To: design team. Subject: kick-off, palletizing robot with pick-up conveyor

Our dealers serve small packing firms that still stack cartons by hand. They want a palletizing robot arm on its own stand, supplied with its gripper and a pick-up conveyor, that they can install and service with hand tools. We plan 200 a year at a middle price: cost counts, but so does a long working life.

**The work**
- Cartons weigh up to 35 kg, are 350 mm long and 400 mm deep, and 320 to 430 mm high. Their taped lids cannot be trusted to carry them. On the pallet they touch their neighbours on both sides.
- Six cartons a minute, over two or three shifts.
- Pallets are 150 mm high and stand on the floor; stacks reach 1.6 m. At every layer the tool flange must reach 1.8 m from the robot's turning axis.
- Pallets stand on several sides, so the arm must sweep at least 280 degrees.
- Positions must repeat within 0.5 mm.

**What it joins**
- The customer's line hands cartons over 510 mm above the floor, at up to 15 m/min. We have 1.5 m of line length.
- Dealers fit grippers of their own too, so the tool flange is ISO 9409-1-80-6-M8.
- Supply is 400 V three-phase, with 6.4 kW mean draw, and air at 6 bar. The control cabinet is a separate project.

**Conditions**
- Indoor packing halls with dust and splashes: IP54.
- Some halls are on upper floors, so the whole cell may weigh 1,200 kg at most.
- After a stop or a power cut the arm must stay where it is and the carton must stay held.

We have an ordinary machine shop with sheet-metal, welding and paint departments. Around us are foundries, forges, plastics moulders, extruders, gear cutters, heat treaters, printing bureaus and the usual catalogue suppliers.

# The design

**Cartons that can be held by neither lid nor sides**

Suction cups would hang 35 kg on the tape. Side jaws need finger gaps that the stack does not have. So the carton is carried from below, on four tines. Below the carton's top the gripper is 290 mm wide at most, inside the carton's 350.

Each tine is 10 mm aluminium, 30 mm deep. The carton's centre lies 260 mm in front of the upright, and the 480 N that clamp it act almost there too, so the root sees (343 + 480) N / 4 × 260 / 1,500 mm³ = 36 MPa. The tines reach 322 mm under a 400 mm carton. To set it down they draw back 325 mm, past a fixed perforated plate that holds the carton in place.

A presser clamps from above. A 32 mm cylinder at 6 bar gives 480 N. Its 125 mm stroke leaves 312 to 437 mm over the tines. But these enter 10 mm below the carton, so only 427 mm passes under the raised presser.

**A conveyor that lets the tines in**

A belt would block the tines, so the bed has rollers. Tubes of 50 mm at 85.7 mm pitch leave 35.7 mm gaps, and a tine has 12.9 mm on each side. The rail on the robot's side has four notches for them. Cartons may lie anywhere across the 562 mm lane, so the gripper's plate first pushes them against the outer guide.

Fifteen rollers hold three cartons. Chains run from roller to roller, driven by one gearmotor of 15 N m. That gives 15 / 0.025 = 600 N at the roller surface. Three held cartons slipping at a friction of 0.3 need 310 N. At 112 rpm the bed runs 17.6 m/min. A carton then brings 1.5 J to the end stop, whose four rubber mounts (96 N/mm together) sink 5.6 mm.

**Keeping the load level without a motor for it**

A six-axis arm would carry two more drives, only to keep the carton level. A gantry would need posts round every pallet. I choose four axes and two parallelograms: a rear link, a bell crank at the elbow and a front link hold the flange level.

The elbow motor could sit at the shoulder and work through a push rod. Placed at the elbow, motor and reducer weigh 34 kg and cost the shoulder about 290 N m, but a rod, a crank and their bearings drop out. I accept that.

The tines' undersides hang 678 mm below the flange, and the flange 165 mm below the wrist pivot. The wrist therefore works from 507 mm below to 623 mm above a shoulder at 1,500 mm, which is nearly balanced. A 950 mm pedestal puts the shoulder there. With arms of 880 and 900 mm the flange reaches 2.06 m at the lowest layer, where the lower arm is at its limit of 85 degrees, and 2.25 m at shoulder height.

**What each axis must hold**

Gripper and carton weigh about 70 kg.

- Shoulder, fully stretched: 70 × 9.81 × 1.75 m = 1,200 N m. The arm's own 190 kg adds roughly 1,700. A 5 kW motor through 161:1 gives 3,070 N m rated and 7,690 peak.
- Elbow: load and wrist unit make 100 × 9.81 × 0.9 = 880 N m, and the forearm adds about 150. The reducer is rated at 1,600.
- Turning axis: about 780 kg m² when stretched with the carton outward. The 4,900 N m peak gives 6.3 rad/s², so 128 degrees/s is reached in 0.4 s.
- Flange: about 8.5 kg m². The rated 205 N m reaches 300 degrees/s in 0.22 s.

All four use bought cycloidal reducers, whose own bearings carry the joints. Each servo has a brake.

**A sweep of 330 degrees with the cables inside**

Cables hung outside the base would limit the sweep. The first reducer is hollow, and seven cables and hoses rise through a 70 mm tube with a slack loop below. The motor therefore stands beside the axis and drives through a 24:96 gear pair. Each gear's teeth are thinned by 0.1 mm. The 0.2 mm of play, divided by the reducer's 34.86, is 0.11 mm at full reach, so the teeth are hobbed and induction-hardened but not ground.

Above the turret a 40 mm sleeve follows the arm in loops to the wrist.

**Links that must never lie flat**

With the carton pointing outward, about 330 N m must be held level. At 20 degrees from flat the front link's lever is 362 × sin 20° = 124 mm, so it carries 2.7 kN, or 5.3 kN in hard stops. Closer to flat the force climbs steeply, so the controller limits shoulder and elbow together, with polyurethane buffers behind it. The passive pivots run on pairs of tapered roller bearings, set by shims and sealed.

**Iron below, aluminium above**

At 200 a year, sand casting gives hollow bodies for the price of patterns. Die-casting tools would not pay, and welded arms would need much fixturing. Base, turret, crank and links are ductile iron. Lower arm, forearm and wrist housing are A356-T6, because their weight loads the shoulder. Near the elbow, where the lower arm is only 64 mm thick across the robot, even the full 7,690 N m makes about 30 MPa. Castings get 1.5 degrees of draft and 3 mm of stock on machined faces.

The pedestal is welded from S235: a column of 530 × 8 mm with eight ribs. The same peak torque stresses the column by 4.5 MPa, so stiffness governs, not strength. Covers and conveyor rails are laser-cut, and folded where they need walls. The gripper frame is slotted aluminium profile, which needs no tooling.

**When the power goes**

The brakes are there to hold the arm. A dump valve empties the air line, and the fork can then be pushed by hand. Check valves keep the presser clamped until someone bleeds them. Stops with polyurethane buffers end axis 1 and the shoulder at both ends. The axis 1 stop block bends before its screws give, and comes off without lifting the arm.

The connector box's panel, plug plate and battery lid lie on foam gaskets. Their screws squeeze these from 3 to 2 mm, where spacer rings stop them.

**Building and servicing it**

Base, first reducer and turret are joined on the bench, then bolted to the pedestal with eight M20. Lower arm, forearm and wrist follow, each with its reducer fitted, then crank and links. The gripper and the conveyor come last. Pins clock every reducer, reamed holes set each axis's zero, and grease plugs are reached from outside.

**Check against the brief**

- 35 kg carton: 36 MPa in the tines; shoulder and swing are open, see below. 320 to 430 mm high: missed by 3 mm at the top, 427 mm; the presser needs a longer stroke.
- Cartons touching at the sides: met, 290 mm gripper width.
- Reach of 1.8 m at every layer: met, 2.06 m at worst.
- Sweep of 280 degrees: met, 330.
- Six a minute: I estimate 8.5 s a cycle, which limits on the loaded arm's speed may lengthen; to be tested.
- Repeat within 0.5 mm: to be tested.
- Handover at 510 mm: met, axles at 485 plus radius 25. 15 m/min: met, 17.6. Line length of 1.5 m: met, 1.29 m.
- Flange standard: met, six M8 and an 8 mm pin hole on an 80 mm circle, pilot 100 mm.
- 400 V and air at 6 bar: met. 6.4 kW mean: the servos total 14 kW on their plates and all run together in the swing; the cycle's mean must be worked out, then measured.
- IP54: to be tested.
- 1,200 kg: open. The estimate is 1,045 kg, which leaves 155 kg for the control cabinet and the fence together; neither is weighed yet, and both must be before release.
- Holding after a stop: not yet shown at rest. The shoulder's brake must hold 2,900 / 161 = 18 N m at the motor; the model names no brake torque, so the order must. To be tested with full load. Not met in a swing at full speed and full stretch: 2.61 m out the carton pulls 35 × 2.23² × 2.61 = 450 N, but at the rollers' friction of 0.3 the grip is only (480 + 480 + 343) × 0.3 = 391 N, so it would fly off. Braking at 6.3 rad/s² adds 35 × 6.3 × 2.61 = 575 N sideways. Before release the loaded arm's speed, acceleration and braking must be limited, and a trial must show that a full carton stays held, in a stop and a power cut too. The model still lacks these limits.
- Hand tools: met for the screws, but the arm needs a hoist. Question to the buyer before release: may dealers hire one?
- Two or three shifts and a long life: not shown; the hours of reducers and bearings must be calculated from the cycle's loads.
- Middle price: not costed; castings and bought parts must be priced before release.

Weak spots, the first three still open:
- Fully stretched, the shoulder holds about 2,900 of its 3,070 N m, so it should not dwell there. That margin rests on estimated weights: before release the arm must be weighed and the motor's mean torque worked out. If it is too high, a larger motor is needed.
- The carton drops as the tines leave it: their undersides lie 30 mm below it at the root and 14 mm at the tips. If full cartons suffer or shift in trials, the tines must be made shallower, in steel; the arm cannot sink while they lie on the layer below.
- The first reducer's carrier screws are reached only from below, so changing it means lifting the arm off. This too hangs on the buyer's answer about the hoist.
- With the forearm above level, the flange may turn only 150 degrees each way.

design.py (build123d, millimetres) builds the pieces and their assembly, and ends with product, the parts list, where each made piece names the folder of its shop programs. Its other words: bodies: what moves as one, the first standing still; joins: how the copies of a body hold; joints: a tree, each at 0 in the pose drawn; stops: copies that meet at the end of a range; loops: pins that close a linkage; couples: gears, screws, belts and cables; cables: drawn only; order: each copy with the way it comes from, and how far; show: about six seconds of the product at work; stands: false if it is held, hung or bolted down; mounted: what a wall, door or bench holds; carries: the load of its use; yearly: how many are made in a year; spec: the ratings, loads, sizes and flows of such a product; drives: what moves each axis; tools: tool points with their payload. Part 1 of 6:

FILE: design.py
"""Four-axis palletizing robot on its pedestal, with a fork gripper and a pick-up roller conveyor."""

from collections import namedtuple
from functools import cache
from math import acos, atan, atan2, cos, degrees, dist, pi, radians, sin, tan

from build123d import *


# ---------------------------------------------------------------- sizes: axes and pose
PEDESTAL_H = 950
SHOULDER_OFFSET, SHOULDER_H = 320, 550
LOWER_ARM, FOREARM = 880, 900
WRIST_OFFSET, FLANGE_DROP = 180, 165
FRONT_ARM, REAR_ARM = (-305, 195), (340, 155)  # the crank's two arms: backward, up
LEAN, ELBOW_ANGLE, SKEW = 38, 50, 7  # lower arm from upright, angle between the arms, conveyor against the arm
LOWER_DIR = 90 + LEAN
FORE_DIR = LOWER_DIR + 180 - ELBOW_ANGLE


def polar(r, angle, about=(0, 0)):
    return (about[0] + r * cos(radians(angle)), about[1] + r * sin(radians(angle)))


def circle(d, count, first=0, about=(0, 0)):
    return [polar(d / 2, first + 360 * k / count, about) for k in range(count)]


def corners(a, b, about=(0, 0)):
    return [(about[0] + i * a, about[1] + j * b) for i in (-1, 1) for j in (-1, 1)]


SHOULDER = (-SHOULDER_OFFSET, PEDESTAL_H + SHOULDER_H)  # the joints in the arm's plane: y, z
ELBOW = polar(LOWER_ARM, LOWER_DIR, SHOULDER)
WRIST = polar(FOREARM, FORE_DIR, ELBOW)
AXIS_4, FLANGE_Z = WRIST[0] - WRIST_OFFSET, WRIST[1] - FLANGE_DROP
O = [(0, 0)]

# ---------------------------------------------------------------- sizes: standard and bought parts
PITCH = {3: 0.5, 4: 0.7, 5: 0.8, 6: 1, 8: 1.25, 10: 1.5, 12: 1.75, 16: 2, 20: 2.5}
TAP_DRILL = {3: 2.5, 4: 3.3, 5: 4.2, 6: 5, 8: 6.8, 10: 8.5, 12: 10.2, 16: 14, 20: 17.5}
CLEAR = {3: 3.4, 4: 4.5, 5: 5.5, 6: 6.6, 8: 9, 10: 11, 12: 13.5, 16: 17.5, 20: 22}
CAP_HEAD = {3: (5.5, 2.5), 4: (7, 3), 5: (8.5, 4), 6: (10, 5), 8: (13, 6), 10: (16, 8), 12: (18, 10), 16: (24, 14), 20: (30, 17)}  # ISO 4762: head, key
SINK = {5: 10, 6: 11, 8: 15, 10: 18, 12: 20, 16: 28, 20: 36}
CLINCH = {4: (5.4, 7.9, 2), 5: (6.4, 8.7, 2), 6: (8.7, 11, 4)}  # self-clinching nuts: shank, body, height
WASHER = {5: (5.3, 10, 1), 6: (6.4, 12, 1.6), 12: (13, 24, 2.5)}  # ISO 7089
GLAND, GLAND_PITCH = 12, 1.5
PORT, PORT_PITCH, PORT_THREAD, PORT_PLUG_L, PORT_SINK = 12, 1.5, 13, 10, 1  # grease ports, shut flush by plugs DIN 906
PORT_DRILL, GREASE_WAY, SEAL_WASHER_T = PORT - PORT_PITCH, 8, 1
GAUGE_PIN, GAUGE_DEPTH = 8, 10  # each axis has a reamed hole on both its sides, by which a gauge sets its zero
PLAY, PILOT_PLAY, CENTRE_PLAY = 0.04, 0.1, 0.02  # off a sliding shank; off a pilot in a milled seat; off the pilots that centre a motor on its reducer
GRIP, BEARING_GRIP = 0.06, 0.02  # interference of a pressed spigot, and of a bearing's outer ring
PIN_GRIP = {8: 0.04, 10: 0.04, 12: 0.05, 20: 0.06}  # interference of a diamond pin's shank, which must neither turn nor creep out
PIN_LAND, PIN_ACROSS = 1 / 6, 0.75  # its lands, and its width across the relief, as shares of its size
EDGE_BREAK = 0.4  # on cut edges that a hand meets

Motor = namedtuple("Motor", "flange body plate stator brake encoder spigot bolt circle shaft shaft_l key end_screw")
BIG_MOTOR = Motor(176, 162, 18, 122, 45, 28, 114.3, 12, 200, 35, 70, 10, 12)
ELBOW_MOTOR = Motor(130, 124, 12, 125, 38, 26, 110, 8, 145, 24, 55, 8, 8)
WRIST_MOTOR = Motor(100, 98, 10, 95, 38, 30, 95, 8, 115, 19, 40, 6, 5)
MOTOR_LABEL, MOTOR_LABEL_AT = (30, 40, 0.5), (8, 52)  # the elbow motor's rating plate

# Cycloidal reducers, z from the carrier's face
# Outer sizes and ratios (case held) are those of the RV-200C, RV-380N, RV-160N and RV-42N
# Case and carrier are each centred by a pilot and clocked by a diamond pin: its size, its place in the case, and in the carrier
# The input gears of axes 2, 3 and 4 have modules of 2, 1.5 and 1; round the shank of its end screw each keeps a rim of 1.2 tooth heights or more
Reducer = namedtuple("Reducer", "outer pilot carrier length flange case_bolt case_holes bolt holes thread bore input crank hub ratio dowel case_dowel carrier_dowel")
REDUCER_1 = Reducer(347, 285, 240, 102, (52, 82), 12, circle(316, 12, 15), 16, circle(190, 9), 26, 98, 112, 80, 95, 34.86, (12, 40), (158, 0), polar(95, 60))
REDUCER_2 = Reducer(295, 250, 228, 131, (80, 105), 12, circle(274, 12, 15), 12, [polar(102, 90 + 120 * g + 12 * (k - 2.5)) for g in range(3) for k in range(6)], 24, 44, 30, 64, 55, 162,
                    (10, 40), (137, 0), (0, 84))
REDUCER_3 = Reducer(238, 196, 176, 104, (18, 42), 10, circle(218, 12, 15), 12, [polar(74, 180 * g + 22.5 * (k - 3)) for g in range(2) for k in range(7)], 22, 42, 21, 35, 38, 156,
                    (12, 40), (109, 0), (0, 74))
REDUCER_4 = Reducer(159, 124, 110, 66, (12, 30), 6, circle(144, 12, 15), 10, circle(76, 6, 90)[1:], 15, 17, 14, 19, 30, 81, (8, 24), (72, 0), (0, 40))
RING_PINS = 46  # of the second reducer

# Passive pivots, t from the face of the piece that holds the pin; tapered roller bearings 32006 and 32010
Pivot = namedtuple("Pivot", "bore outer width shank seal seal_w nut nut_h cap cap_t screw circle")
SMALL, LARGE = Pivot(30, 55, 17, 38, 50, 7, 45, 7, 80, 8, 5, 68), Pivot(50, 80, 20, 58, 72, 8, 70, 11, 104, 12, 6, 92)
GAP, SEAT_T, SPIGOT, PIN_FLANGE = 2, 12, 6, 8
SHIM, CRANK_RIB = 0.5, 6  # DIN 988 shims set the bearings: under a cap's spigot, and between the crank's cones
LINK_EYE, CRANK_EYE, WRIST_EYE = 52, 64, 128  # where each eye ends
HOLDER, LUG = 45, 54

# ---------------------------------------------------------------- sizes: castings
DRAFT, STOCK, LEAD_IN = 1.5, 3, 1

# Pedestal
FOOT_D, FOOT_T, FOOT_HOLE, TOP_D, TOP_T, TOP_HOLE = 1060, 20, 440, 780, 23, 360
COLUMN_D, COLUMN_T, RIB_T, RIBS = 530, 8, 10, 8
COLUMN_H = PEDESTAL_H - FOOT_T - TOP_T
RIB_OUT, RIB_TOE, RIB_TOE_H, RIB_KNEE = 386, 510, 90, 250
ANCHORS = [polar(480, 45 * k + 11.25 * j) for k in range(RIBS) for j in (1, 2, 3)]
BASE_DOWEL, BASE_DOWELS = (12, 40), [(165, -280), (-165, 280)]

# Base, z from its underside
BASE_X, BASE_Y, BASE_FOOT, BASE_PLATE_H = 290, 300, 140, 32
TIER_X, TIER_Y, TIER_H, NECK_D, NECK_BORE, NECK_H = 200, 228, 115, 404, 368, 238
TRUNK_X, TRUNK_Y, TRUNK_H, BASE_WALL = 300, 165, 172, 12
DECK_UNDER, CARRIER_1_H = 140, 164
BASE_BOLTS = corners(196, 262) + corners(260, 198)
BASE_BOLT_H, BASE_EARTH = 24, (276, -229)
EYE_HOLES, EYE_SEAT, EYE_H = corners(248, 254), 32, BASE_PLATE_H - 2  # the folded arm is slung from four eyes M12; the pair by the connector box stays in
RATING_PLATE, RATING_PLATE_AT = (64, 42, 1), (214, 142)
DRAIN_1_R, DRAIN_1_Z = 95, 151  # the grease of axis 1 leaves under the reducer, toward -X
GAUGE_1_R = (NECK_D + NECK_BORE) / 4
STOP_X, STOP_W, STOP_L, STOP_H, STOP_LIP = 266, 32, 50, 80, (20, 24)
STOP_FOOT, STOP_FOOT_X, STOP_FOOT_L, STOP_SEAT_H = 24, 218, 140, TRUNK_H + 3
STOP_AT, STOP_DOWEL = ((STOP_FOOT_X + STOP_X + STOP_W) / 2, 0), (20, 40)
STOP_SCREWS, STOP_DOWELS = circle(108, 2, 90, (279, 0)), circle(42, 2, 0, STOP_AT)  # the screws stand outside the turret's rim
TRUNK_BOSS, TRUNK_BOSS_AT = (66, 72), (252, 116)
STOP_BUFFER, STOP_BUFFER_AT, STOP_BUFFER_SCREWS, STOP_BUFFER_PLATE = (48, 24, 15), (STOP_X + 26, STOP_H - 12), circle(24, 2), 4
TUBE_D, TUBE_BORE, TUBE_FLANGE, TUBE_SINK, TUBE_L = 80, 70, 116, 6, 185
CORD = 2
TUBE_LIP = TUBE_SINK - 0.8 * CORD  # the reducer squeezes an O-ring on it by a fifth
BOX_Y, BOX_Z0, BOX_Z1, BOX_DEPTH, BOX_T = 190, 6, 182, 71, 3
GASKET_T, GASKET_GAP, GASKET_SPACER = 3, 2, (4.3, 7.5)  # closed-cell EPDM, squeezed by a third; a spacer ring at each screw stops it there
BOX_SCREWS = corners(138, 48, (0, 100))
BOX_WAY = ((66, 100), (148, 76))  # the harness passes here: middle, size
# Two split entry frames seal and grip the harness. Between them 1.1 m of it lie in a slack loop in the base, untwisted in the middle of axis 1's range
ENTRY_D, ENTRY_T, ENTRY_SCREWS, BOX_ENTRY = 63, 5, circle(84, 2, 90), (84, 100)
LOOP = [((170, 112, 84), 160), ((0, 150, 56), 180), ((-148, 10, 44), 270), ((-74, -150, 40), 360), ((0, -85, 52), 450)]  # places on it, and its heading there
AXIS_1_MID, AXIS_1_SWING = -90, 165
HARNESS = [(12, (6, 20)), (12, (20, -4)), (7, (20, 12)), (7, (14, -19)), (13, (-14, 10)), (9, (-16, -8)), (8, (-2, -4))]  # each cable and its place in them
PANEL_SIDE, PANEL_SCREWS = 45, [(48, z) for z in (32, 94, 156)]
FACE_PLATE, FACE_SCREWS, PANEL_OPENING = (372, 174), [(-176, 0), *corners(176, 78), *circle(156, 2, 90)], ((3, 0), (338, 138))
WINDOW, WINDOW_SIZE, LID = (-68, 135), (126, 40), (158, 52)
FACE_R, OPENING_R, LID_R = 4, 10, 6
WINDOW_SCREWS = [(WINDOW[0] + s * 71, WINDOW[1]) for s in (-1, 1)]
AIR_PORTS, PLUGS, PANEL_EARTH = [(-93, 50), (-40, 50)], [(125, 134), (125, 66)], (40, 60)
PLUG_FLANGE, PLUG_HOLE, PLUG_PATTERN = (93, 43), (60, 35), (41.5, 16)  # heavy-duty connector housing, size 10B
PLUG_HOOD, PLUG_LEVERS = (73, 43, 78), (112, 56)  # its two levers swing out at the ends; length and width over them
DUMP_VALVE, DUMP_AT, DUMP_FOOT = (76, 30, 32), (60, 42), 4
DUMP_SCREWS = circle(DUMP_VALVE[0] + 12, 2)
BOARD, BOARD_AT, BOARD_T = (120, 100), (-62, 100), 1.6
BOARD_HOLES = corners(BOARD[0] / 2 - 5, BOARD[1] / 2 - 5)

# Turret, z from its underside
TURRET_H = CARRIER_1_H + REDUCER_1.flange[1]
TURRET_R, DECK_H, DECK_X, DECK_FRONT, DECK_BACK = 260, 87, 160, -400, 178
AXIS_2 = (-SHOULDER_OFFSET, SHOULDER_H - TURRET_H)
BARREL_R, BARREL_BOSS_R, BARREL_X0, BARREL_X1, CARRIER_2_X = 157, 128, -5, 100, 60
MODULE, PINION_TEETH, GEAR_TEETH, GEAR_Z, GEAR_W = 2.5, 24, 96, 40, 20  # the floor under the pinion stays above the blind holes for the reducer's case
MOTOR_1_AT, MOTOR_1_H = (0, MODULE * (PINION_TEETH + GEAR_TEETH) / 2), 200
GEAR_ROOM, GEAR_ROOF, GEAR_BORE, GEAR_SCREWS = 256, 68, 100, circle(122, 6)
SLEEVE_BEARING, TUBE_SEAL = (95, 120, 13), (TUBE_D, 100, 8)  # 6819
SLEEVE_RELIEF = (112, 2)  # the shoulder bears on the outer ring alone
TUBE_SEAL_Z = GEAR_ROOF + SLEEVE_BEARING[2] + SLEEVE_RELIEF[1]
BOSS_H = TUBE_SEAL_Z + TUBE_SEAL[2] + 8
PINION_BEARING, PINION_BEARING_Z, PINION_WEB, WELL_D = (50, 72, 12), 89, (87, 103), 92  # a sealed 6910 floats in a web across the motor's well
DECK_PAD = ((81, 62), (162, 36))
TUBE_COVER_D, TUBE_COVER_SCREWS, TURRET_GREASE = 124, circle(112, 4, 45), circle(220, 2)
BRACKET_PAD, BRACKET_PAD_SIZE = (-104, 200), (64, 134)
BRACKET_SCREWS, BRACKET_DOWELS = corners(19, 52, BRACKET_PAD), circle(40, 2, 90, BRACKET_PAD)
REAR_PIVOT = (AXIS_2[0] + REAR_ARM[0], AXIS_2[1] + REAR_ARM[1])
ADAPTER_T, ADAPTER_PLATE, ADAPTER_PILOT, ADAPTER_SPIGOT, ADAPTER_SCREWS = 36, 20, 90, 4, circle(146, 6)
LIFTING_PAD = (30, AXIS_2[0], AXIS_2[1] + BARREL_R + 6)
BARREL_FACE = CARRIER_2_X - REDUCER_2.flange[0] + REDUCER_2.case_bolt + 5  # 5 clear of the screw heads that turn with the arm
MOTOR_1_PAD = (94, 93)  # half sides of the first motor's seat
BARREL_PORT, GAUGE_2_X = (160, 82), 10  # the shoulder's grease outlet: direction, x
GUSSETS_Y, GUSSET_T, NECK_X = (DECK_FRONT + 21, -262), 22, 62
BUFFER, BUFFER_R = (34, 38, 30), 200
BUFFER_GIVE = 9  # a buffer stands this far out over its seat
# The stretched, loaded arm presses 14 kN on the shoulder's forward buffer, 6.6 MPa. Falling from the end of its range it sinks 12 mm in, and then lies flat on it
FRONT_BUFFER, FRONT_BUFFER_AT, FRONT_BUFFER_SCREWS, FRONT_SEAT_Z = (64, 36, 36), (-4, AXIS_2[0] - BUFFER_R), circle(36, 2), AXIS_2[1] - 78
FRONT_BRACKET = (30, 96)  # the gusset under that buffer: its depth at the tip, and where it runs into the neck
BACK_STOP_LEAN = -39  # here the arm's own buffer lies flat on the turret's wing
TURRET_CLAMP, TURRET_CLAMP_TURN = (-112, -100), 40

# Arms and links: X along the link, Y toward the front of the lower arm but the underside of the forearm, Z the place across the robot
HUB_R, HUB_X0, HUB_X1 = 158, -222, CARRIER_2_X - REDUCER_2.flange[1]
HEAD_R, HEAD_X0, HEAD_X1, CARRIER_3_X = 126, -125, -48, -52
LOWER_PART, LOWER_WALL, HEAD_WEB = -104, 15, -84
LOWER_ROWS = [(40, -128, 140, -216, -66), (150, -104, 122, -215, -72), (260, -84, 104, -212, -76), (390, -76, 100, -206, -76),
              (520, -74, 102, -180, -74), (640, -74, 104, -141, -68), (750, -80, 104, -124, -60), (860, -92, 100, -121, -54)]
LOWER_WINDOW, HUB_WINDOW = ((530, 14), 128, 60), ((20, -170), 76, 40)
HUB_OPENING, HUB_COVER_D, HUB_COVER_SCREWS = 196, 250, circle(226, 6)
DISH_FLOOR, DISH_WALL = HUB_X1 - 30, 16
HUB_PORT, HEAD_PORT = (240, DISH_FLOOR + 3), (270, -68)  # grease ports at the far ends of both reducers: direction, x
ARM_STUDS, ARM_STUD_X = [(152, 84), (132, 106)], -64  # two spare threads, blanked by screws
HEAD_PAD_DIR, HEAD_PAD_R, HEAD_PAD_W, GAUGE_3_X = 30, HEAD_R + 7, 44, (-70, 10)
LUG_X, LUG_TOP, LUG_Y = (182, 218), 28, 50
STRIKER, STRIKER_Y = (46, 22), 55  # the lug's flat front, which meets the turret's buffer
HEAD_LAND, HEAD_LAND_W = (38, 68), 32  # the pad runs on between these directions as a track for the front link's buffer
LUG_SLOT = (60, 12, 8)
LOWER_BUFFER = (BUFFER_R, -LUG_Y - BUFFER[1] / 2 - 1)
ELBOW_BUFFER_DIR = 196
ELBOW_BUFFER = polar(180, ELBOW_BUFFER_DIR, (LOWER_ARM, 0))
LOWER_CLAMP = (300, 10)
STUB_FLANGE, STUB_T, STUB_SCREWS = 104, 14, circle(84, 6, 30)

FORE_HUB_R, FORE_X0, FORE_X1, FORE_PART, FORE_WALL = 140, -40, 80, 30, 11
FORE_RIM, FORE_RIM_H = 256, 5  # the motor's face lies inside a raised rim: its bore and height
CASE_3_X = CARRIER_3_X + REDUCER_3.flange[1]
FORE_ROWS = [(30, -128, 130, -37, 68), (170, -114, 102, -37, 68), (320, -106, 68, -36, 68), (480, -92, 44, -34, 68),
             (630, -68, 42, -28, 72), (770, -46, 44, -23, 86), (890, -40, 40, -21, 96)]
FORE_WINDOWS = [((272, -14), 112, 38), ((552, -18), 108, 36)]
FORE_CLAMPS, FORE_PAD_X = [((186, -70), 48), ((420, -4), 0)], 80
GREASE_PLUGS = [polar(84, 200), polar(84, 250)]
FORE_RIB = [(690, 6, 76), (770, 14, 93), (856, 26, 100)]  # x, width, top
LINK_BUFFER, LINK_BUFFER_X = (360, -34), -78  # meets the front link's eye 15 degrees before that parallelogram lies flat

CRANK_X0, CRANK_X1, CRANK_WEB, CRANK_R = -180, -135, (-165, -143), 128
CRANK_WAIST = (230, 120)  # the rear arm's lower edge is drawn in, clear of the lower arm on its forward buffer: place along the arm, radius
CRANK_CLAMP, CRANK_CLAMP_X = (-190, 130), HUB_X0 + 2  # two posts lift it level with the lower arm's, so that the sleeve passes over the cap
LINK_X0, LINK_X1 = CRANK_X1 + GAP, CRANK_X1 + LINK_EYE
LINK_MID, HORN_X0 = (LINK_X0 + LINK_X1) / 2, LINK_X1 + GAP
FRONT_BAR, REAR_BAR, BAR_T, BAR_WEB, REAR_BOW = 54, 82, 34, 12, 62
FRONT_POCKETS, REAR_POCKETS = [(85, 325), (345, 580), (600, 825)], [(95, 385), (475, 790)]
REAR_LINK_THREADS, REAR_LINK_BOSS_X = [(62, -20), (428, -76)], LINK_MID + BAR_T / 2 + 3
REAR_LINK_PAD = (22, 12)  # in the middle of its front edge
FRONT_LINK_PAD, FRONT_LINK_PAD_SIZE = (320, FRONT_BAR / 2 + 1), (56, 28)  # its buffer meets the lower arm's head before any metal does

# Wrist housing: origin on axis 4, level with the pivot
CUP_R, CUP_X0, CUP_BORE, CUP_Z0, CUP_RIM, CUP_BACK = 92, -88, 148, -58, 20, 90
MOTOR_4_Z, TOOL_FLANGE_D, TOOL_FLANGE_T = -28, 125, 28
CARRIER_4_Z = TOOL_FLANGE_T - FLANGE_DROP
CASE_4_Z = CARRIER_4_Z + REDUCER_4.flange[1]
WRIST_PIVOT, HORN = (WRIST_OFFSET, 0), (WRIST_OFFSET + FRONT_ARM[0], FRONT_ARM[1])
LUG_X1, WRIST_PART = HORN_X0 + LUG, -58
CABLE_PAD_X, CABLE_BAR_T, CABLE_BAR_SCREWS, WRIST_CLAMP = 96, 8, [(-14, -42), (14, -42)], (88, -10)
WRIST_GREASE = circle(118, 2)
# ISO 9409-1-80-6-M8: six threads and a pin hole 8 H7 on a circle of 80, pilot 100 h8, recess 50 H7
TOOL_SCREWS, TOOL_DOWEL, TOOL_PILOT, TOOL_RECESS = circle(80, 6), REDUCER_4.carrier_dowel, 100, 50
TOOL_FACE, TOOL_PILOT_L, TOOL_SCREW_SEAT = -4, 7, 11  # the pilot sinks into the gripper's plate
SUMP_D, SUMP_Z, FLANGE_PORT = 40, 14, (75, 19)  # the grease of axis 4 leaves through the flange
GAUGE_4_DIR = -60
SLEEVE_D, CLAMP_SPAN, CLAMP_H = 40, 62, 27

# ---------------------------------------------------------------- sizes: gripper, z from the tool flange
PLATE_T, PLATE, PLATE_SINK = 18, (340, 330), 5
BEAM_W, BEAM_H, BEAM_X, BEAM_Y0, BEAM_Y1 = 30, 60, 155, -410, 445
BEAM_Z = -PLATE_T - BEAM_H / 2
BEAM_CORES, BEAM_UNDER = (-BEAM_W / 2, BEAM_W / 2), -PLATE_T - BEAM_H
CROSS_L, CROSS_Y = 2 * BEAM_X - BEAM_W, (-395, -145)
PLATE_SCREWS = corners(BEAM_X, 140) + corners(BEAM_X, 95)
VALVE_AT, VALVE_SCREWS = (85, 112), [(85, 78), (85, 146)]
END_T, FORK_STROKE, CYLINDER_Z = 12, 325, BEAM_Z + 3  # a rodless cylinder of bore 32 between the middle cross beam and the end plate
CYLINDER_Y, CYLINDER_SCREWS, CARRIER_SCREWS, CARRIER_DROP = (CROSS_Y[1] + BEAM_W / 2, BEAM_Y1), corners(18, 18), corners(13.5, 45), 38
CARRIER_Y = (sum(CYLINDER_Y) - FORK_STROKE) / 2
CYLINDER_FRONT_SCREWS = [(x, CYLINDER_Z + z) for x, z in CYLINDER_SCREWS if z < 0]
RAIL_Y0, RAIL_Y1, BLOCK_Y, GUIDE_H = -215, 365, (-165, -55), 30  # size 20 profile rail
RAIL_SCREWS = range(RAIL_Y0 + 20, RAIL_Y1, 60)
CARRIAGE_T, CARRIAGE_X, CARRIAGE_Y, CARRIAGE_NOTCH, CARRIAGE_TONGUE = 15, 178, (-208, 12), (124, -126), (34, 24)
CARRIAGE_Z = BEAM_UNDER - GUIDE_H
BLOCK_SCREWS = [p for x in (-BEAM_X, BEAM_X) for y in BLOCK_Y for p in corners(16, 18, (x, y))]
COUPLING_H, COUPLING_SCREWS = CYLINDER_Z - CARRIER_DROP - CARRIAGE_Z, corners(23, 10, (0, CARRIER_Y))
STRIPPER_W, STRIPPER_T, STRIPPER_Z0, STRIPPER_FLANGE = 236, 4, -618, 34
STRIPPER_Y = CROSS_Y[1] - BEAM_W / 2
STRIPPER_HOLES, STRIPPER_HOLE_D = [(x, -108 - 79 * k) for x in (-78, 0, 78) for k in range(7)], 40
STRIPPER_SCREWS = corners(70, BEAM_W / 2, (0, BEAM_Z))
BLADE_T, BLADE_Y, BLADE_HEEL, TINE_Z = 10, (-124, 12), -104, (-678, -648)
TINE_TIP = STRIPPER_Y - 1 - FORK_STROKE  # the tines reach past the middle of the deepest carton, and draw back behind the stripper's face
BLADE_TOP, BLADE_SCREWS = CARRIAGE_Z - CARRIAGE_T, (-108, -2)
TIES, TIE_D = [(-106, -236 - 150 * k) for k in range(3)], 20
BLADE_WINDOWS, BLADE_WINDOW = [(y, z) for y in (-96, -22) for z in (-311, -461)], (34, 72)
PRESSER_BORE, PRESSER_SECTION = 32, (62, 38)
PRESSER_Y, PRESSER_STROKE, PRESSER_Z, PRESSER_SCREWS = CROSS_Y[0] + (BEAM_W + PRESSER_SECTION[1]) / 2, 125, -332, corners(41, BEAM_W / 2, (0, BEAM_Z))
TRAY, TRAY_RIM, TRAY_T, TRAY_Y, TRAY_SCREWS = (300, 140), 17, 2, -328, (-37, 37)
GRIP_STRIP, GRIP_STRIPS = (280, 25, 4), [(0, y) for y in (-53, 0, 53)]  # rubber under the tray
SIDE_TIES, CROSS_TIE, TIE_ROOM = (-253, -366), 61, 6  # cable ties hold the presser's lines on the beams
CARTON_DEPTH, CARTON_KG = 400, 35  # the presser clamps cartons from 320 to 430 high

# ---------------------------------------------------------------- sizes: conveyor, x and y from axis 4, z from the floor
CHAIN_PITCH, SPROCKET_TEETH = 9.525, 16  # ISO 06B
SPROCKET_R = CHAIN_PITCH / sin(radians(180 / SPROCKET_TEETH)) / 2
ROLLERS, ROLLER_D, ROLLER_WALL, ROLLER_Z, ROLLER_PITCH, AXLE_D = 15, 50, 1.5, 485, 9 * CHAIN_PITCH, 12
ROLLER_X = [(k - 2) * ROLLER_PITCH for k in range(ROLLERS)]
AXLE_SHIM = 2  # the axles drop in with this much room, which shims fill
BLADE_X = [(k - 1.5) * ROLLER_PITCH for k in range(4)]
NEAR_Y, FAR_Y, BED_X0, BED_X1 = -950, -150, -198, 1058
RAIL_Z0, RAIL_Z1, RAIL_W, RAIL_LIP, RAIL_T = 428, 518, 36, 22, 3
TUBE_Y, CHAIN_Y = (NEAR_Y + 46, FAR_Y - 9), (NEAR_Y + 13, NEAR_Y + 29)
NOTCH_W, NOTCH_Z = 24, 462
SPARE_HOLES = [(79 * k, 456) for k in (-1, 0, 3, 4, 5)]
LEG, LEG_WALL, LEG_X, LEG_Z0, BRACE_Z, PLUG_T = 40, 2, (-20, 906), 50, 143, 12
LEG_Y = (NEAR_Y - RAIL_W / 2, FAR_Y + RAIL_W / 2)
END_PLATE_T, END_HOLES = 8, [(RAIL_W / 2, z) for z in (453, 493)]
DRIVE_X, DRIVE_Z0, DRIVE_T, MOTOR_PLATE_Y, MOTOR_PLATE_T = (240, 426), 258, 3, NEAR_Y + 30, 6
GEARMOTOR_AT, DRIVEN, TAKE_UP = (330, 347), 5, 10  # the gearmotor slides in slots to set its chain
GEARMOTOR_SCREWS = corners(55, 55, GEARMOTOR_AT)
HATCH_AT, HATCH = (328, 368), (112, 100)
HATCH_SCREWS = corners(HATCH[0] / 2 - 8, HATCH[1] / 2 - 8, HATCH_AT)
DRIVE_COVER_AT, DRIVE_COVER, DRIVE_OPENING = (sum(DRIVE_X) / 2, 346), (174, 162), (132, 142)
DRIVE_COVER_SCREWS = corners(76, 70, DRIVE_COVER_AT)
STAY_X, SPINE_Y = 416, (NEAR_Y + FAR_Y) / 2
GUARD_X0, GUARD_Y, GUARD_T, GUARD_TAB, GUARD_SCREWS = -20, (4 - RAIL_W, 78), 2, 38, (20, 380, 700, 1010)  # y from the near rail's web
GUARD_LIP, COMB_D, CHAIN_TRAY_Y, CHAIN_TRAY_Z = 24, ROLLER_D + 4, 73, (434, 503)  # lip and tray shut the chains in
POST, POST_Z, ROD_Z, POST_SCREWS = (30, 24), (430, 574), 554, (RAIL_Z0 + 13, RAIL_Z1 - 13)
NEAR_POSTS, FAR_POSTS = (61, 456, 867), (912,)
FAR_BRACKET_X, FAR_BRACKET_W, FAR_BRACKET_T = 380, 50, 4  # low behind the far guide
NEAR_GUIDE, FAR_GUIDE = (-171, 1058, -814), (286, 1046, -252)  # from, to, face
GUIDE_W, GUIDE_T, GUIDE_SKIN, BACKING_W, BACKING_T, GUIDE_SCREW_IN = 56, 19, 14, 32, 13, 30
STOP_PLATE_T, STOP_PLATE_Y, STOP_TOP = 8, (-900, -132), 678
PAD_Y, PAD_Z, PAD_DEPTH, PAD_T = (-734, -243), (541, 672), 20, 2
PAD_SIZE, PAD_AT = (PAD_Y[1] - PAD_Y[0], PAD_Z[1] - PAD_Z[0]), (sum(PAD_Y) / 2, sum(PAD_Z) / 2)
PAD_STUDS, PAD_MOUNT, PAD_STUD_L, PAD_COLLAR = corners(180, 40, PAD_AT), (20, 25), 7, 1
PAD_FACE = PAD_MOUNT[1] + PAD_COLLAR + PAD_T
SENSOR_WALL, SENSOR_H, SENSOR_T, SIGHT_D = -94, 54, 3, 16
GROMMETS, GROMMET_D = (-135, 262), 10  # the sensor's cable runs inside the near rail

# ---------------------------------------------------------------- modelling helpers
# A machined feature: the side of the piece that it opens to, its centres in the two other coordinates, its size,
# the coordinate of its mouth (of the face itself for "face"), its depth, the hole that is there before it, and the frame of a slanted one.
Cut = namedtuple("Cut", "kind side at size top depth cored frame", defaults=(0, 0, Location()))
FACE_LIFT, DRILL_POINT = 9, 0.3


def point(side, at, level):
    """A place given by two coordinates and a level along that side's axis."""
    values = list(at)
    values.insert("XYZ".index(side[1]), level)
    return Vector(values)


def outward(side):
    return point(side, (0, 0), 1 if side[0] == "+" else -1)


def mouth(side, at, level):
    return Plane(point(side, at, level), x_dir=point(side, (1, 0), 0), z_dir=outward(side))


def tap_run_out(size):
    return 3 * PITCH[size]


def radial(kind, size, depth, r, direction, level, about=(0, 0), plane=Plane.XY):
    """A hole that runs in from the radius r toward an axis."""
    return Cut(kind, "+X", [(0, level)], size, r, depth, frame=plane.location * Pos(*about) * Rot(0, 0, direction))


def hole_profile(cut):
    """The corners (radius, z) of a round cut, from its mouth inward."""
    r, floor = cut.size / 2, -cut.depth
    if cut.kind == "seat":
        return [(r + LEAD_IN, 0), (r, -LEAD_IN), (r, floor), (0, floor)]
    if cut.kind == "lead-in":
        return [(r + LEAD_IN, 0), (r - LEAD_IN, -2 * LEAD_IN), (0, -2 * LEAD_IN)]
    if cut.kind == "tap":
        core, end = TAP_DRILL[cut.size] / 2, floor - tap_run_out(cut.size)
        return [(r, 0), (r, floor), (core, floor), (core, end), (0, end)]
    if cut.kind == "port":
        core, end = PORT_DRILL / 2, -PORT_THREAD - 2 * PORT_PITCH
        step = [(core, end), (r, end - 2 * DRILL_POINT * (core - r))] if r < core else []
        return [(PORT / 2, 0), (PORT / 2, -PORT_THREAD), (core, -PORT_THREAD), *step, (r, floor), (0, floor - DRILL_POINT * cut.size)]
    return [(r, 0), (r, floor), (0, floor - DRILL_POINT * cut.size * (cut.kind == "blind"))]


def machine(cuts):
    """Cuts features into the part that is being built. Kinds: face, seat (H7, with a lead-in), lead-in, pocket, slot (between its two places),
    drill, blind, ream, dowel (blind, reamed), tap, tap through, gland, port."""
    for cut in cuts:
        if cut.kind == "slot":
            (x0, y0), (x1, y1) = cut.at
            shape = Rot(0, 0, degrees(atan2(y1 - y0, x1 - x0))) * slot((0, 0), dist(*cut.at) + cut.size, cut.size)
            add(Solid.extrude(shape, (0, 0, -cut.depth)).moved(mouth(cut.side, ((x0 + x1) / 2, (y0 + y1) / 2), cut.top).location), mode=Mode.SUBTRACT)
            continue
        if cut.kind == "face" and isinstance(cut.size, tuple):
            tool = block((-cut.size[0] / 2, cut.size[0] / 2), (-cut.size[1] / 2, cut.size[1] / 2), (0, FACE_LIFT))
        elif cut.kind == "face":
            tool = rod("Z", (0, 0), cut.size, 0, FACE_LIFT)
        else:
            tool = turned([(0, 0), *hole_profile(cut)])
        add([tool.moved(cut.frame * mouth(cut.side, at, cut.top).location) for at in cut.at], mode=Mode.SUBTRACT)


def turned(profile):
    """A solid of revolution about Z from (radius, z) corners."""
    with BuildPart() as part:
        revolve(Plane.XZ * outline(profile), axis=Axis.Z)
    return part.part


def ring(inner, outer, z0, z1):
    return turned([(inner / 2, z0), (outer / 2, z0), (outer / 2, z1), (inner / 2, z1)])


def block(x, y, z):
    return Solid.make_box(x[1] - x[0], y[1] - y[0], z[1] - z[0], Plane((x[0], y[0], z[0])))


def rod(side, at, d, start, end):
    """A cylinder along an axis, between two levels."""
    return Solid.make_cylinder(d / 2, abs(end - start), mouth("+" + side, at, min(start, end)))


def outline(points, radius=0):
    """A closed polygon; a third number in a corner is its own radius."""
    face = Face(Wire.make_polygon([p[:2] for p in points]))
    for p in points:
        if r := (p[2] if len(p) > 2 else radius):
            face = face.fillet_2d(r, [face.vertices().sort_by_distance((*p[:2], 0))[0]])
    return face if face.normal_at().Z > 0 else -face


def oblong(size, about=(0, 0), radius=0):
    a, b, c, d = corners(size[0] / 2, size[1] / 2, about)
    return outline([a, c, d, b], radius)


def slot(about, length, width):
    with BuildSketch() as sketch:
        with Locations(about):
            SlotOverall(length, width)
    return sketch.sketch.face()


def upright_slot(about, length, width):
    return Pos(*about) * Rot(0, 0, 90) * slot((0, 0), length, width)


def drafted(r, height):
    """What the draft leaves of a radius at that height from the parting."""
    return r - abs(height) * tan(radians(DRAFT))


def barrel(about, r, z0, z1, parting, edge=4, plane=Plane.XY):
    """A round cast boss, widest at the parting, with draft and rounded edges to both ends."""
    slope = tan(radians(DRAFT))
    low = [(r - slope * (parting - z0), z0, edge)] if z0 < parting else []
    high = [(r - slope * (z1 - parting), z1, edge)] if z1 > parting else []
    waist = [(r, min(max(parting, z0), z1))]
    with BuildPart() as part:
        revolve(Plane.XZ * outline([(0, z0), *low, *waist, *high, (0, z1)]), axis=Axis.Z)
    return plane * Pos(*about) * part.part


def slab(face, z0, z1, parting, edge=3, plane=Plane.XY, draft=DRAFT):
    """A cast plate of that outline, widest at the parting, with draft and rounded edges to both faces."""
    with BuildPart() as part:
        ends = [z for z in (z0, z1) if z != parting]
        for z in ends:
            extrude(Pos(0, 0, parting) * (face if z > parting else -face), abs(z - parting), taper=draft)
        if edge:
            fillet([e for z in ends for e in part.edges().filter_by_position(Axis.Z, z - 0.01, z + 0.01).filter_by(Plane.XY)], edge)
    return plane * part.part


def beam(rows, parting, edge, wall=0):
    """A cast box beam along X through rows (x, y0, y1, z0, z1), with draft from the parting; with a wall, the room inside it."""
    slope, sections = tan(radians(DRAFT)), []
    for x, y0, y1, z0, z1 in rows:
        y0, y1, z0, z1, r = y0 + wall, y1 - wall, z0 + wall, z1 - wall, max(edge - wall, 5)
        up, down, mid = slope * (z1 - parting), slope * (parting - z0), (z0 + z1) / 2
        left, right = ([], []) if wall else ([(y0, parting)], [(y1, parting)])
        sections.append(Plane.YZ.offset(x) * outline([(y0 + down, z0, r), (y1 - down, z0, r), *right, (y1 - up, z1, r), (y0 + up, z1, r), *left]))
    with BuildPart() as part:
        loft(sections)
    return part.part


def eye_cuts(pivot, side, at, start, end):
    """An eye that takes a pivot's seal, bearings and cap; start and end are its faces, the cap lies at the end."""
    length, back = abs(end - start), ("-" if side[0] == "+" else "+") + side[1]
    cored = pivot.seal - 2 * STOCK
    return [Cut("face", side, [at], pivot.cap + 6, end, 0, cored),
            Cut("seat", side, [at], pivot.outer, end, length + GAP - SEAT_T, cored),
            Cut("seat", back, [at], pivot.seal, start, SEAT_T - GAP + 1, cored),
            Cut("tap", side, circle(pivot.circle, 6, 0, at), pivot.screw, end, 15),
            Cut("face", back, [at], pivot.cap + 6, start, 0, cored)]


def holder_cuts(pivot, side, at, inner, outer):
    """A boss that holds a pivot pin by its flange on the outer face."""
    back = ("-" if side[0] == "+" else "+") + side[1]
    return [Cut("face", side, [at], pivot.cap + 6, outer),
            Cut("seat", side, [at], pivot.shank, outer, abs(outer - inner) + 1),
            Cut("tap", side, circle(pivot.circle, 6, 0, at), pivot.screw, outer, 15),
            Cut("face", back, [at], pivot.cap + 6, inner)]


def dowel_holes(side, places, size, top):
    """Each takes half of a dowel."""
    return Cut("dowel", side, places, size[0], top, size[1] / 2 + 1)


def clamp_screws(at, turn=0):
    return circle(CLAMP_SPAN, 2, 90 + turn, at)


def motor_screws(motor, about=(0, 0)):
    return circle(motor.circle, 4, 45, about)


# ---------------------------------------------------------------- pedestal: a weldment
def rims(part):
    """The outlines of a plate's underside and of its top."""
    faces = part.faces().filter_by(Plane.XY).sort_by(Axis.Z)
    return faces[0].outer_wire(), faces[-1].outer_wire()


def foot_outline():
    with BuildSketch() as sketch:
        Circle(FOOT_D / 2)
        Circle(FOOT_HOLE / 2, mode=Mode.SUBTRACT)
        with Locations(ANCHORS):
            Circle(CLEAR[20] / 2, mode=Mode.SUBTRACT)
    return sketch.sketch.face()


def make_pedestal_foot():
    with BuildPart() as part:
        extrude(foot_outline(), FOOT_T)
        chamfer(rims(part)[1].edges(), EDGE_BREAK)
    return part.part


TOP_CUTS = [Cut("tap through", "+Z", BASE_BOLTS, 20, TOP_T, TOP_T), Cut("ream", "+Z", BASE_DOWELS, BASE_DOWEL[0], TOP_T, TOP_T)]


def make_pedestal_top():
    with BuildPart() as part:
        with BuildSketch():
            Circle(TOP_D / 2)
            Circle(TOP_HOLE / 2, mode=Mode.SUBTRACT)
        extrude(amount=TOP_T)
        chamfer([edge for rim in rims(part) for edge in rim.edges()], EDGE_BREAK)
        machine(TOP_CUTS)
    return part.part


def make_pedestal_column():
    with BuildPart() as part:
        with BuildSketch():
            Circle(COLUMN_D / 2)
            Circle(COLUMN_D / 2 - COLUMN_T, mode=Mode.SUBTRACT)
        extrude(amount=COLUMN_H)
    return part.part


RIB_EDGE = [(RIB_TOE, 0), (RIB_TOE, RIB_TOE_H), (RIB_OUT, RIB_KNEE), (RIB_OUT, COLUMN_H)]  # the side that is not welded


def rib_outline():
    root, scallop = COLUMN_D / 2, 12  # the corners clear the column's welds
    return outline([(root + scallop, 0), *RIB_EDGE, (root + scallop, COLUMN_H), (root, COLUMN_H - scallop), (root, scallop)])


def make_pedestal_rib():
    with BuildPart() as part:
        extrude(rib_outline(), RIB_T)
        chamfer([edge for rim in rims(part) for edge in rim.edges() if min(v.X for v in edge.vertices()) > RIB_OUT - 1], EDGE_BREAK)
    return part.part


# ---------------------------------------------------------------- base
@cache
def base_body():
    """The base as cast, with stock on the faces that are machined."""
    x, y, fx, fy, waist = BASE_X, BASE_Y, BASE_X - BASE_FOOT, BASE_Y - BASE_FOOT, 52
    quarter = [(x - waist, fy - 20, 14), (x, fy, 14), (x, y, 40), (fx, y, 14), (fx - 20, y - waist, 14)]
    plate = quarter + [(-a, b, r) for a, b, r in quarter[::-1]]
    plate += [(-a, -b, r) for a, b, r in plate]
    low = -STOCK
    with BuildPart() as part:
        add(slab(outline(plate), low, BASE_PLATE_H, low, 4))
        add(slab(oblong((2 * TIER_X, 2 * TIER_Y), radius=36), low, TIER_H, low, 10))
        add(barrel((0, 0), NECK_D / 2 + 6, low, NECK_H, low, 4))
        add(slab(oblong((TRUNK_X + 6 - 90, 2 * TRUNK_Y), ((TRUNK_X + 6 + 90) / 2, 0), 12), low, TRUNK_H, low, 8))
        add(slab(oblong((84, STOP_FOOT_L + 2), STOP_AT, 6), TRUNK_H - 12, STOP_SEAT_H + STOCK, TRUNK_H - 12, 2))  # seat of the stop block
        add(slab(oblong(TRUNK_BOSS, TRUNK_BOSS_AT, 10), TRUNK_H - 12, TRUNK_H + 36, TRUNK_H - 12, 5))
        for s in (-1, 1):  # gussets from the tier to the feet beside the trunk
            toe = Plane((TIER_X - 26, s * (TIER_Y - 26), 0), x_dir=(1, s * 0.7, 0), z_dir=(s * 0.7, -1, 0))
            add(slab(outline([(0, 20), (70, 20), (24, TIER_H - 8), (0, TIER_H - 8)]), -9, 9, 0, 3, toe, 8))
        add(barrel((0, 0), NECK_BORE / 2, CARRIER_1_H + 4 + STOCK, NECK_H + 1, NECK_H + 1, 6), mode=Mode.SUBTRACT)
    return part.part


@cache
def base_room():
    """The hollow of the base, open to the pedestal, to the reducer and to the connector box."""
    low, w = -STOCK - 1, BASE_WALL
    with BuildPart() as part:
        add(slab(oblong((2 * (TIER_X - w), 2 * (TIER_Y - w)), radius=26), low, TIER_H - w, low, 6))
        add(barrel((0, 0), NECK_D / 2 - w, low, DECK_UNDER - STOCK, low, 8))
        add(slab(oblong((TRUNK_X - 20 - 100, 2 * (TRUNK_Y - w)), ((TRUNK_X - 20 + 100) / 2, 0), 8), low, DECK_UNDER - 8, low, 6))
        add(slab(oblong((TRUNK_X - 22 - 152, 2 * (TRUNK_Y - w) - 4), ((TRUNK_X - 22 + 152) / 2, 0), 8), low, TRUNK_H - w - 2, low, 6))
        add(slab(oblong([side - 2 * w for side in TRUNK_BOSS], TRUNK_BOSS_AT, 6), TRUNK_H - 20, TRUNK_H + 24, TRUNK_H - 20, 4))
        add(block((STOP_FOOT_X, TRUNK_X), (-STOP_FOOT_L / 2, STOP_FOOT_L / 2), (DECK_UNDER - 2, TRUNK_H)), mode=Mode.SUBTRACT)  # a boss for the stop's screws and dowels
        extrude(Plane.YZ.offset(TRUNK_X - 40) * oblong(BOX_WAY[1], BOX_WAY[0], 14), 50)
        add(rod("Z", (0, 0), TUBE_BORE + 6, 100, CARRIER_1_H + 10))
    return part.part


BASE_PORT = radial("port", PORT_DRILL, NECK_D / 2 + 4 - DRAIN_1_R, drafted(NECK_D / 2 + 6, DRAIN_1_Z), 180, DRAIN_1_Z)
BASE_CUTS = [Cut("face", "-Z", O, (2 * TRUNK_X + 20, 2 * BASE_Y + 10), 0),
             Cut("pocket", "-Z", REDUCER_1.holes, SINK[16], DECK_UNDER - 6, 6),
             Cut("face", "+Z", [STOP_AT], (84, STOP_FOOT_L + 2), STOP_SEAT_H),
             Cut("pocket", "+Z", O, 300, CARRIER_1_H + 9, 5, TUBE_BORE),
             Cut("seat", "+Z", O, REDUCER_1.carrier, CARRIER_1_H + 4, 4, TUBE_BORE),
             Cut("seat", "+Z", O, TUBE_FLANGE, CARRIER_1_H, TUBE_SINK, TUBE_BORE),
             Cut("drill", "+Z", REDUCER_1.holes, CLEAR[16], CARRIER_1_H, 28),
             Cut("pocket", "+Z", BASE_BOLTS, SINK[20], BASE_PLATE_H + 1, BASE_PLATE_H + 1 - BASE_BOLT_H),
             Cut("drill", "+Z", BASE_BOLTS, CLEAR[20], BASE_BOLT_H, BASE_BOLT_H),
             Cut("ream", "+Z", BASE_DOWELS, BASE_DOWEL[0], BASE_PLATE_H, BASE_PLATE_H),
             Cut("pocket", "+Z", EYE_HOLES, EYE_SEAT, BASE_PLATE_H + 1, BASE_PLATE_H + 1 - EYE_H),
             Cut("tap through", "+Z", EYE_HOLES, 12, EYE_H, EYE_H),
             Cut("tap", "+Z", [BASE_EARTH], 6, BASE_PLATE_H, 13),
             Cut("tap", "+Z", STOP_SCREWS, 16, STOP_SEAT_H, 24),
             dowel_holes("+Z", STOP_DOWELS, STOP_DOWEL, STOP_SEAT_H),
             dowel_holes("+Z", [REDUCER_1.carrier_dowel], REDUCER_1.dowel, CARRIER_1_H),
             Cut("dowel", "+Z", [polar(GAUGE_1_R, 180 + AXIS_1_MID)], GAUGE_PIN, NECK_H, GAUGE_DEPTH),
             BASE_PORT,
             Cut("blind", "+Z", [(-DRAIN_1_R, 0)], GREASE_WAY, CARRIER_1_H, CARRIER_1_H - DRAIN_1_Z),
             Cut("face", "+X", [(0, TRUNK_H / 2)], (2 * TRUNK_Y + 10, TRUNK_H + 20), TRUNK_X),
             Cut("tap through", "+X", BOX_SCREWS, 6, TRUNK_X, 26)]


def make_base():
    with BuildPart() as part:
        add(base_body())
        add(base_room(), mode=Mode.SUBTRACT)
        machine(BASE_CUTS)
    return part.part


STOP_CUTS = [Cut("drill", "-Z", STOP_SCREWS, CLEAR[16], 0, STOP_FOOT), dowel_holes("-Z", STOP_DOWELS[:1], STOP_DOWEL, 0),
             Cut("ream", "-Z", STOP_DOWELS[1:], STOP_DOWEL[0], 0, STOP_FOOT),
             *[Cut("tap", side, [(STOP_BUFFER_AT[0] + x, STOP_BUFFER_AT[1]) for x, _ in STOP_BUFFER_SCREWS], 6, s * STOP_L / 2, 14) for side, s in (("+Y", 1), ("-Y", -1))]]


def stop_outline(stock=0):
    x0, x1, (out, high) = STOP_FOOT_X, STOP_X + STOP_W, STOP_LIP
    return outline([(x0, -stock), (x1, -stock), (x1, STOP_H - high, 9), (x1 + out, STOP_H - high), (x1 + out, STOP_H), (STOP_X, STOP_H), (STOP_X, STOP_FOOT, 9), (x0, STOP_FOOT)])

def make_stop_block():
    """The hard stop of axis 1. Its buffers take a slow overrun; at full speed the post bends, at 107 kN, when a screw bears 59 of its 150 kN.
    It is renewed with the turret in place: lifted off its dowels, it slides out over the connector box."""
    with BuildPart() as part:
        extrude(Plane.XZ * stop_outline(), STOP_L / 2, both=True)
        extrude(oblong((STOP_X + STOP_W - STOP_FOOT_X, STOP_FOOT_L), STOP_AT), STOP_FOOT)
        machine(STOP_CUTS)
    return part.part


CABLE_TUBE = [(TUBE_BORE / 2 + 2, 0), (TUBE_FLANGE / 2 - 1, 0), (TUBE_FLANGE / 2 - 0.1, 1), (TUBE_FLANGE / 2 - 0.1, TUBE_LIP), (TUBE_D / 2, TUBE_LIP),
              (TUBE_D / 2, TUBE_L - 3), (TUBE_D / 2 - 1, TUBE_L), (TUBE_BORE / 2 + 2, TUBE_L), (TUBE_BORE / 2, TUBE_L - 2), (TUBE_BORE / 2, 2)]


def make_cable_tube():
    return turned(CABLE_TUBE)


def gear_face(teeth):
    """Involute teeth at 20 degrees with backlash, a tooth on +X."""
    pitch = MODULE * teeth / 2
    base, root, tip = pitch * cos(radians(20)), pitch - 1.25 * MODULE, pitch + MODULE
    involute = lambda r: (t := max((r / base) ** 2 - 1, 0) ** 0.5) * 180 / pi - degrees(atan(t))
    half = lambda r: 90 / teeth - degrees(BACKLASH / 2 / pitch) + involute(pitch) - involute(r)
    start = max(base, root)
    radii = (start, (start + tip) / 2, tip)
    edges = []
    for turn in (360 * k / teeth for k in range(teeth)):
        for s in (-1, 1):
            edges.append(Edge.make_three_point_arc(*[polar(r, turn + s * half(r)) for r in radii]))
            if start > root:
                edges.append(Edge.make_line(polar(root, turn + s * half(start)), polar(start, turn + s * half(start))))
        edges.append(Edge.make_line(polar(tip, turn - half(tip)), polar(tip, turn + half(tip))))
        edges.append(Edge.make_line(polar(root, turn + half(start)), polar(root, turn + 360 / teeth - half(start))))
    return Face(Wire(edges))


BACKLASH, GEAR_WEB = 0.1, 10  # the teeth are hobbed to size and induction-hardened, not ground
GEAR_R, PINION_R = MODULE * (GEAR_TEETH + 2) / 2, MODULE * (PINION_TEETH + 2) / 2
CENTRE_GEAR = [(GEAR_BORE / 2 + 1, 0), (GEAR_R, 0), (GEAR_R, GEAR_W), (GEAR_R - 18, GEAR_W), (GEAR_R - 22, GEAR_WEB), (GEAR_BORE / 2, GEAR_WEB), (GEAR_BORE / 2, 1)]
CENTRE_GEAR_CUTS = [Cut("drill", "+Z", GEAR_SCREWS, CLEAR[8], GEAR_WEB, GEAR_WEB)]


def make_centre_gear():
    with BuildPart() as part:
        extrude(gear_face(GEAR_TEETH), GEAR_W, dir=(0, 0, 1))
        add(turned([(0, 0), CENTRE_GEAR[0], *CENTRE_GEAR[:2:-1], (0, GEAR_W)]), mode=Mode.SUBTRACT)
        machine(CENTRE_GEAR_CUTS)
    return part.part


PINION_W, PINION_Z = GEAR_W + 4, GEAR_Z - 2
PINION_L, PINION_NECK, PINION_JOURNAL, PINION_STEM = MOTOR_1_H - 10 - PINION_Z, 53.5, PINION_BEARING[0] + BEARING_GRIP, PINION_BEARING[0] - 0.5
JOURNAL_Z = (PINION_BEARING_Z - PINION_Z, PINION_BEARING_Z - PINION_Z + PINION_BEARING[2] + 1)
PINION_SEAT, PINION_SINK = BIG_MOTOR.shaft_l - 10, 54  # depth of the motor shaft and of the end screw's head
KEYWAY, KEY_RELIEF = BIG_MOTOR.shaft / 2 + 3.3, (43, 5)  # DIN 6885, 10 x 8; the slotting tool runs out in a groove
PINION_SHANK = [(PINION_STEM / 2 - 1, PINION_L), (PINION_STEM / 2, PINION_L - 1), (PINION_STEM / 2, JOURNAL_Z[1] + 1), (PINION_JOURNAL / 2, JOURNAL_Z[1]),
                (PINION_JOURNAL / 2, JOURNAL_Z[0]), (PINION_NECK / 2, JOURNAL_Z[0]), (PINION_NECK / 2, PINION_W)]


def make_pinion():
    r, floor = BIG_MOTOR.shaft / 2 + PLAY / 2, PINION_L - PINION_SEAT
    with BuildPart() as part:
        extrude(gear_face(PINION_TEETH), PINION_W, dir=(0, 0, 1))
        add(turned([(0, PINION_L), *PINION_SHANK, (0, PINION_W)]))
        add(turned([(0, 0), (SINK[12] / 2, 0), (SINK[12] / 2, PINION_SINK), (CLEAR[12] / 2, PINION_SINK), (CLEAR[12] / 2, floor), (r, floor),
                    (r, PINION_L - 1), (r + 1, PINION_L), (0, PINION_L)]), mode=Mode.SUBTRACT)
        add(rod("Z", (0, 0), KEY_RELIEF[0], floor, floor + KEY_RELIEF[1]), mode=Mode.SUBTRACT)
        add(block((0, KEYWAY), (-BIG_MOTOR.key / 2, BIG_MOTOR.key / 2), (floor + KEY_RELIEF[1], PINION_L)), mode=Mode.SUBTRACT)
    return part.part


# ---------------------------------------------------------------- turret: parted on its middle plane
ACROSS = Plane.YZ  # outlines in y and z, thickness in x


def on_barrel(r, angle):
    return polar(r, angle, AXIS_2)


@cache
def turret_body():
    y, z = AXIS_2
    with BuildPart() as part:
        add(turned([(0, -8), (TURRET_R - 4, -STOCK + 1), (TURRET_R, 2), (TURRET_R, 16), (TURRET_R - 22, 32), (0, 44)]))
        add(slab(outline([(-186, 10), (DECK_BACK + 4, 10), (DECK_BACK + 4, DECK_H), (-186, DECK_H)], 12), -DECK_X + 10, DECK_X, 0, 5, ACROSS))
        add(slab(outline([(-150, 14), (-150, DECK_H + 1), (DECK_FRONT, DECK_H + 1), (DECK_FRONT, DECK_H - 20), (-250, 14)], 9), -24, DECK_X + 4, 0, 3, ACROSS))
        add(slab(outline([(-240, -16), (-240, 40), (-380, DECK_H - 8), (-380, DECK_H - 22), (-308, 22), (-308, -16)], 6), -20, 20, 0, 3, ACROSS))  # stop dog
        add(barrel(AXIS_2, BARREL_R, BARREL_X0 - STOCK, BARREL_X1 - 3, 0, 7, ACROSS))
        add(barrel(AXIS_2, BARREL_BOSS_R, 0, BARREL_X1 + STOCK, 0, 3, ACROSS))
        add(slab(outline([(DECK_FRONT + 4, DECK_H - 10), (-200, DECK_H - 10), (-190, z - 60), (y - 100, z - 60), (DECK_FRONT + 4, z - 160, 40)], 8), -6, NECK_X, 0, 4, ACROSS))
        back_stop = [polar(BUFFER[1] / 2 - LOWER_BUFFER[1], BACK_STOP_LEAN, on_barrel(r, 90 + BACK_STOP_LEAN)) for r in (BUFFER_R + 26, 90)]
        add(slab(outline([(-230, DECK_H - 10), (-70, DECK_H - 10), (-70, z - 20, 20), *back_stop], 5), -4, 26, 0, 3, ACROSS))  # wing for the bracket, and the shoulder's back stop
        add(slab(oblong(BRACKET_PAD_SIZE, BRACKET_PAD, 10), BARREL_X0 - STOCK, 1, 1, 1, ACROSS))
        slope = Solid.extrude(Plane.XZ * outline([(0, DECK_H - 8), (DECK_X, DECK_H - 8), (DECK_X - 66, z - 122), (0, z - 122)]), (0, 2 * DECK_FRONT, 0))
        add([slab(oblong((GUSSET_T + 6, z), (root, z / 2)), 20, DECK_X, 20, 0, ACROSS) & slope for root in GUSSETS_Y])  # two gussets under the motor
        (seat_x, seat_y), (a, b), top = FRONT_BUFFER_AT, [size / 2 + 2 for size in FRONT_BUFFER[:2]], FRONT_SEAT_Z - 2
        tip, neck = seat_y - b + 2, DECK_FRONT + 16
        add(slab(outline([(neck, top), (tip, top), (tip, top - FRONT_BRACKET[0]), (neck, top - FRONT_BRACKET[1])], 6), -2, 34, 0, 3, ACROSS))  # bracket and seat of the forward buffer
        add(slab(oblong((2 * b, 32), (seat_y, FRONT_SEAT_Z + STOCK - 16), 4), seat_x - a, seat_x + a, 0, 2, ACROSS))
        add(slab(oblong(DECK_PAD[1], DECK_PAD[0], 4), DECK_X - 8, DECK_X + 4, DECK_X - 8, 2, ACROSS))
        add(slab(oblong((52, 30), (y, LIFTING_PAD[2] + STOCK - 15), 3), -4, 2 * LIFTING_PAD[0], 0, 3, ACROSS))
        add(rod("Z", (0, 0), 124, 40, BOSS_H))
        add(rod("Z", MOTOR_1_AT, 130, 20, MOTOR_1_H - 20))
        add(slab(outline([(66, DECK_H - 10), (98, DECK_H - 10), (98, MOTOR_1_H - 20), (66, MOTOR_1_H - 20)], 9), -88, 0, 0, 3, ACROSS))
        add(slab(oblong((2 * MOTOR_1_PAD[1], 34), (MOTOR_1_AT[1], MOTOR_1_H - 11), 7), -MOTOR_1_PAD[0], MOTOR_1_PAD[0], 0, 3, ACROSS))
    return part.part


def deck_hollow():
    """Lightens the front of the deck. A wall parts it from the gear room, and it is cleaned through a window from the groove below."""
    with BuildPart() as part:
        extrude(Plane.XY.offset(12) * outline([(-132, -70), (-132, -168), (-8, -168), (-8, -272), (146, -272), (146, -70)], 14), GEAR_ROOF - 16)
        add([rod("Z", (0, 0), GEAR_ROOM + 28, 0, GEAR_ROOF), rod("Z", (0, 0), 376, 0, 38), ring(448, 700, 0, 38)], mode=Mode.SUBTRACT)
    return part.part


@cache
def turret_room():
    """The cored hollows: the reducers' seats, the gear room and the way to the first motor."""
    well, web, (z0, z1) = WELL_D / 2, PINION_BEARING[1] / 2 - STOCK, PINION_WEB
    with BuildPart() as part:
        add(turned([(0, -9), (REDUCER_1.pilot / 2 - STOCK, -9), (REDUCER_1.pilot / 2 - STOCK, 19), (GEAR_ROOM / 2, 19), (GEAR_ROOM / 2, GEAR_ROOF - 6),
                    (GEAR_ROOM / 2 - 3, GEAR_ROOF - STOCK), (46, GEAR_ROOF - STOCK), (46, BOSS_H + 6), (0, BOSS_H + 6)]))
        add(Pos(*MOTOR_1_AT) * turned([(0, GEAR_Z - 6), (well, GEAR_Z - 6), (well, z0 - 6), (web, z0), (web, z1), (well, z1), (well, MOTOR_1_H + 8), (0, MOTOR_1_H + 8)]))
        add(deck_hollow())
        add(turned([(182, -9), (240, -9), (236, 12), (226, 19), (186, 19)]))
        add(ACROSS * Pos(*AXIS_2) * turned([(0, -10), (131, -10), (129, 48), (126, 51), (74, 51), (70, 72), (36, 72), (36, BARREL_X1 + 6), (0, BARREL_X1 + 6)]))
        extrude(ACROSS.offset(-10) * outline([(DECK_FRONT + 22, DECK_H + 14), (-206, DECK_H + 14), (-206, 184), (-262, 148), (-320, 138), (DECK_FRONT + 22, 146)], 8), 50)
    return part.part


def turret_pockets():
    """Two pockets between the ribs under the front of the deck."""
    return [slab(oblong((36, 48), (x, 44), 6), 286, 420, 420, 0, Plane.XZ) for x in (48, 116)]


CARRIER_2_BOLTS = [(AXIS_2[0] + a, AXIS_2[1] + b) for a, b in REDUCER_2.holes]
SHOULDER_PORT = radial("port", PORT_DRILL, BARREL_R - ADAPTER_PILOT / 2, drafted(BARREL_R, BARREL_PORT[1] - PORT / 2), *BARREL_PORT, AXIS_2, ACROSS)
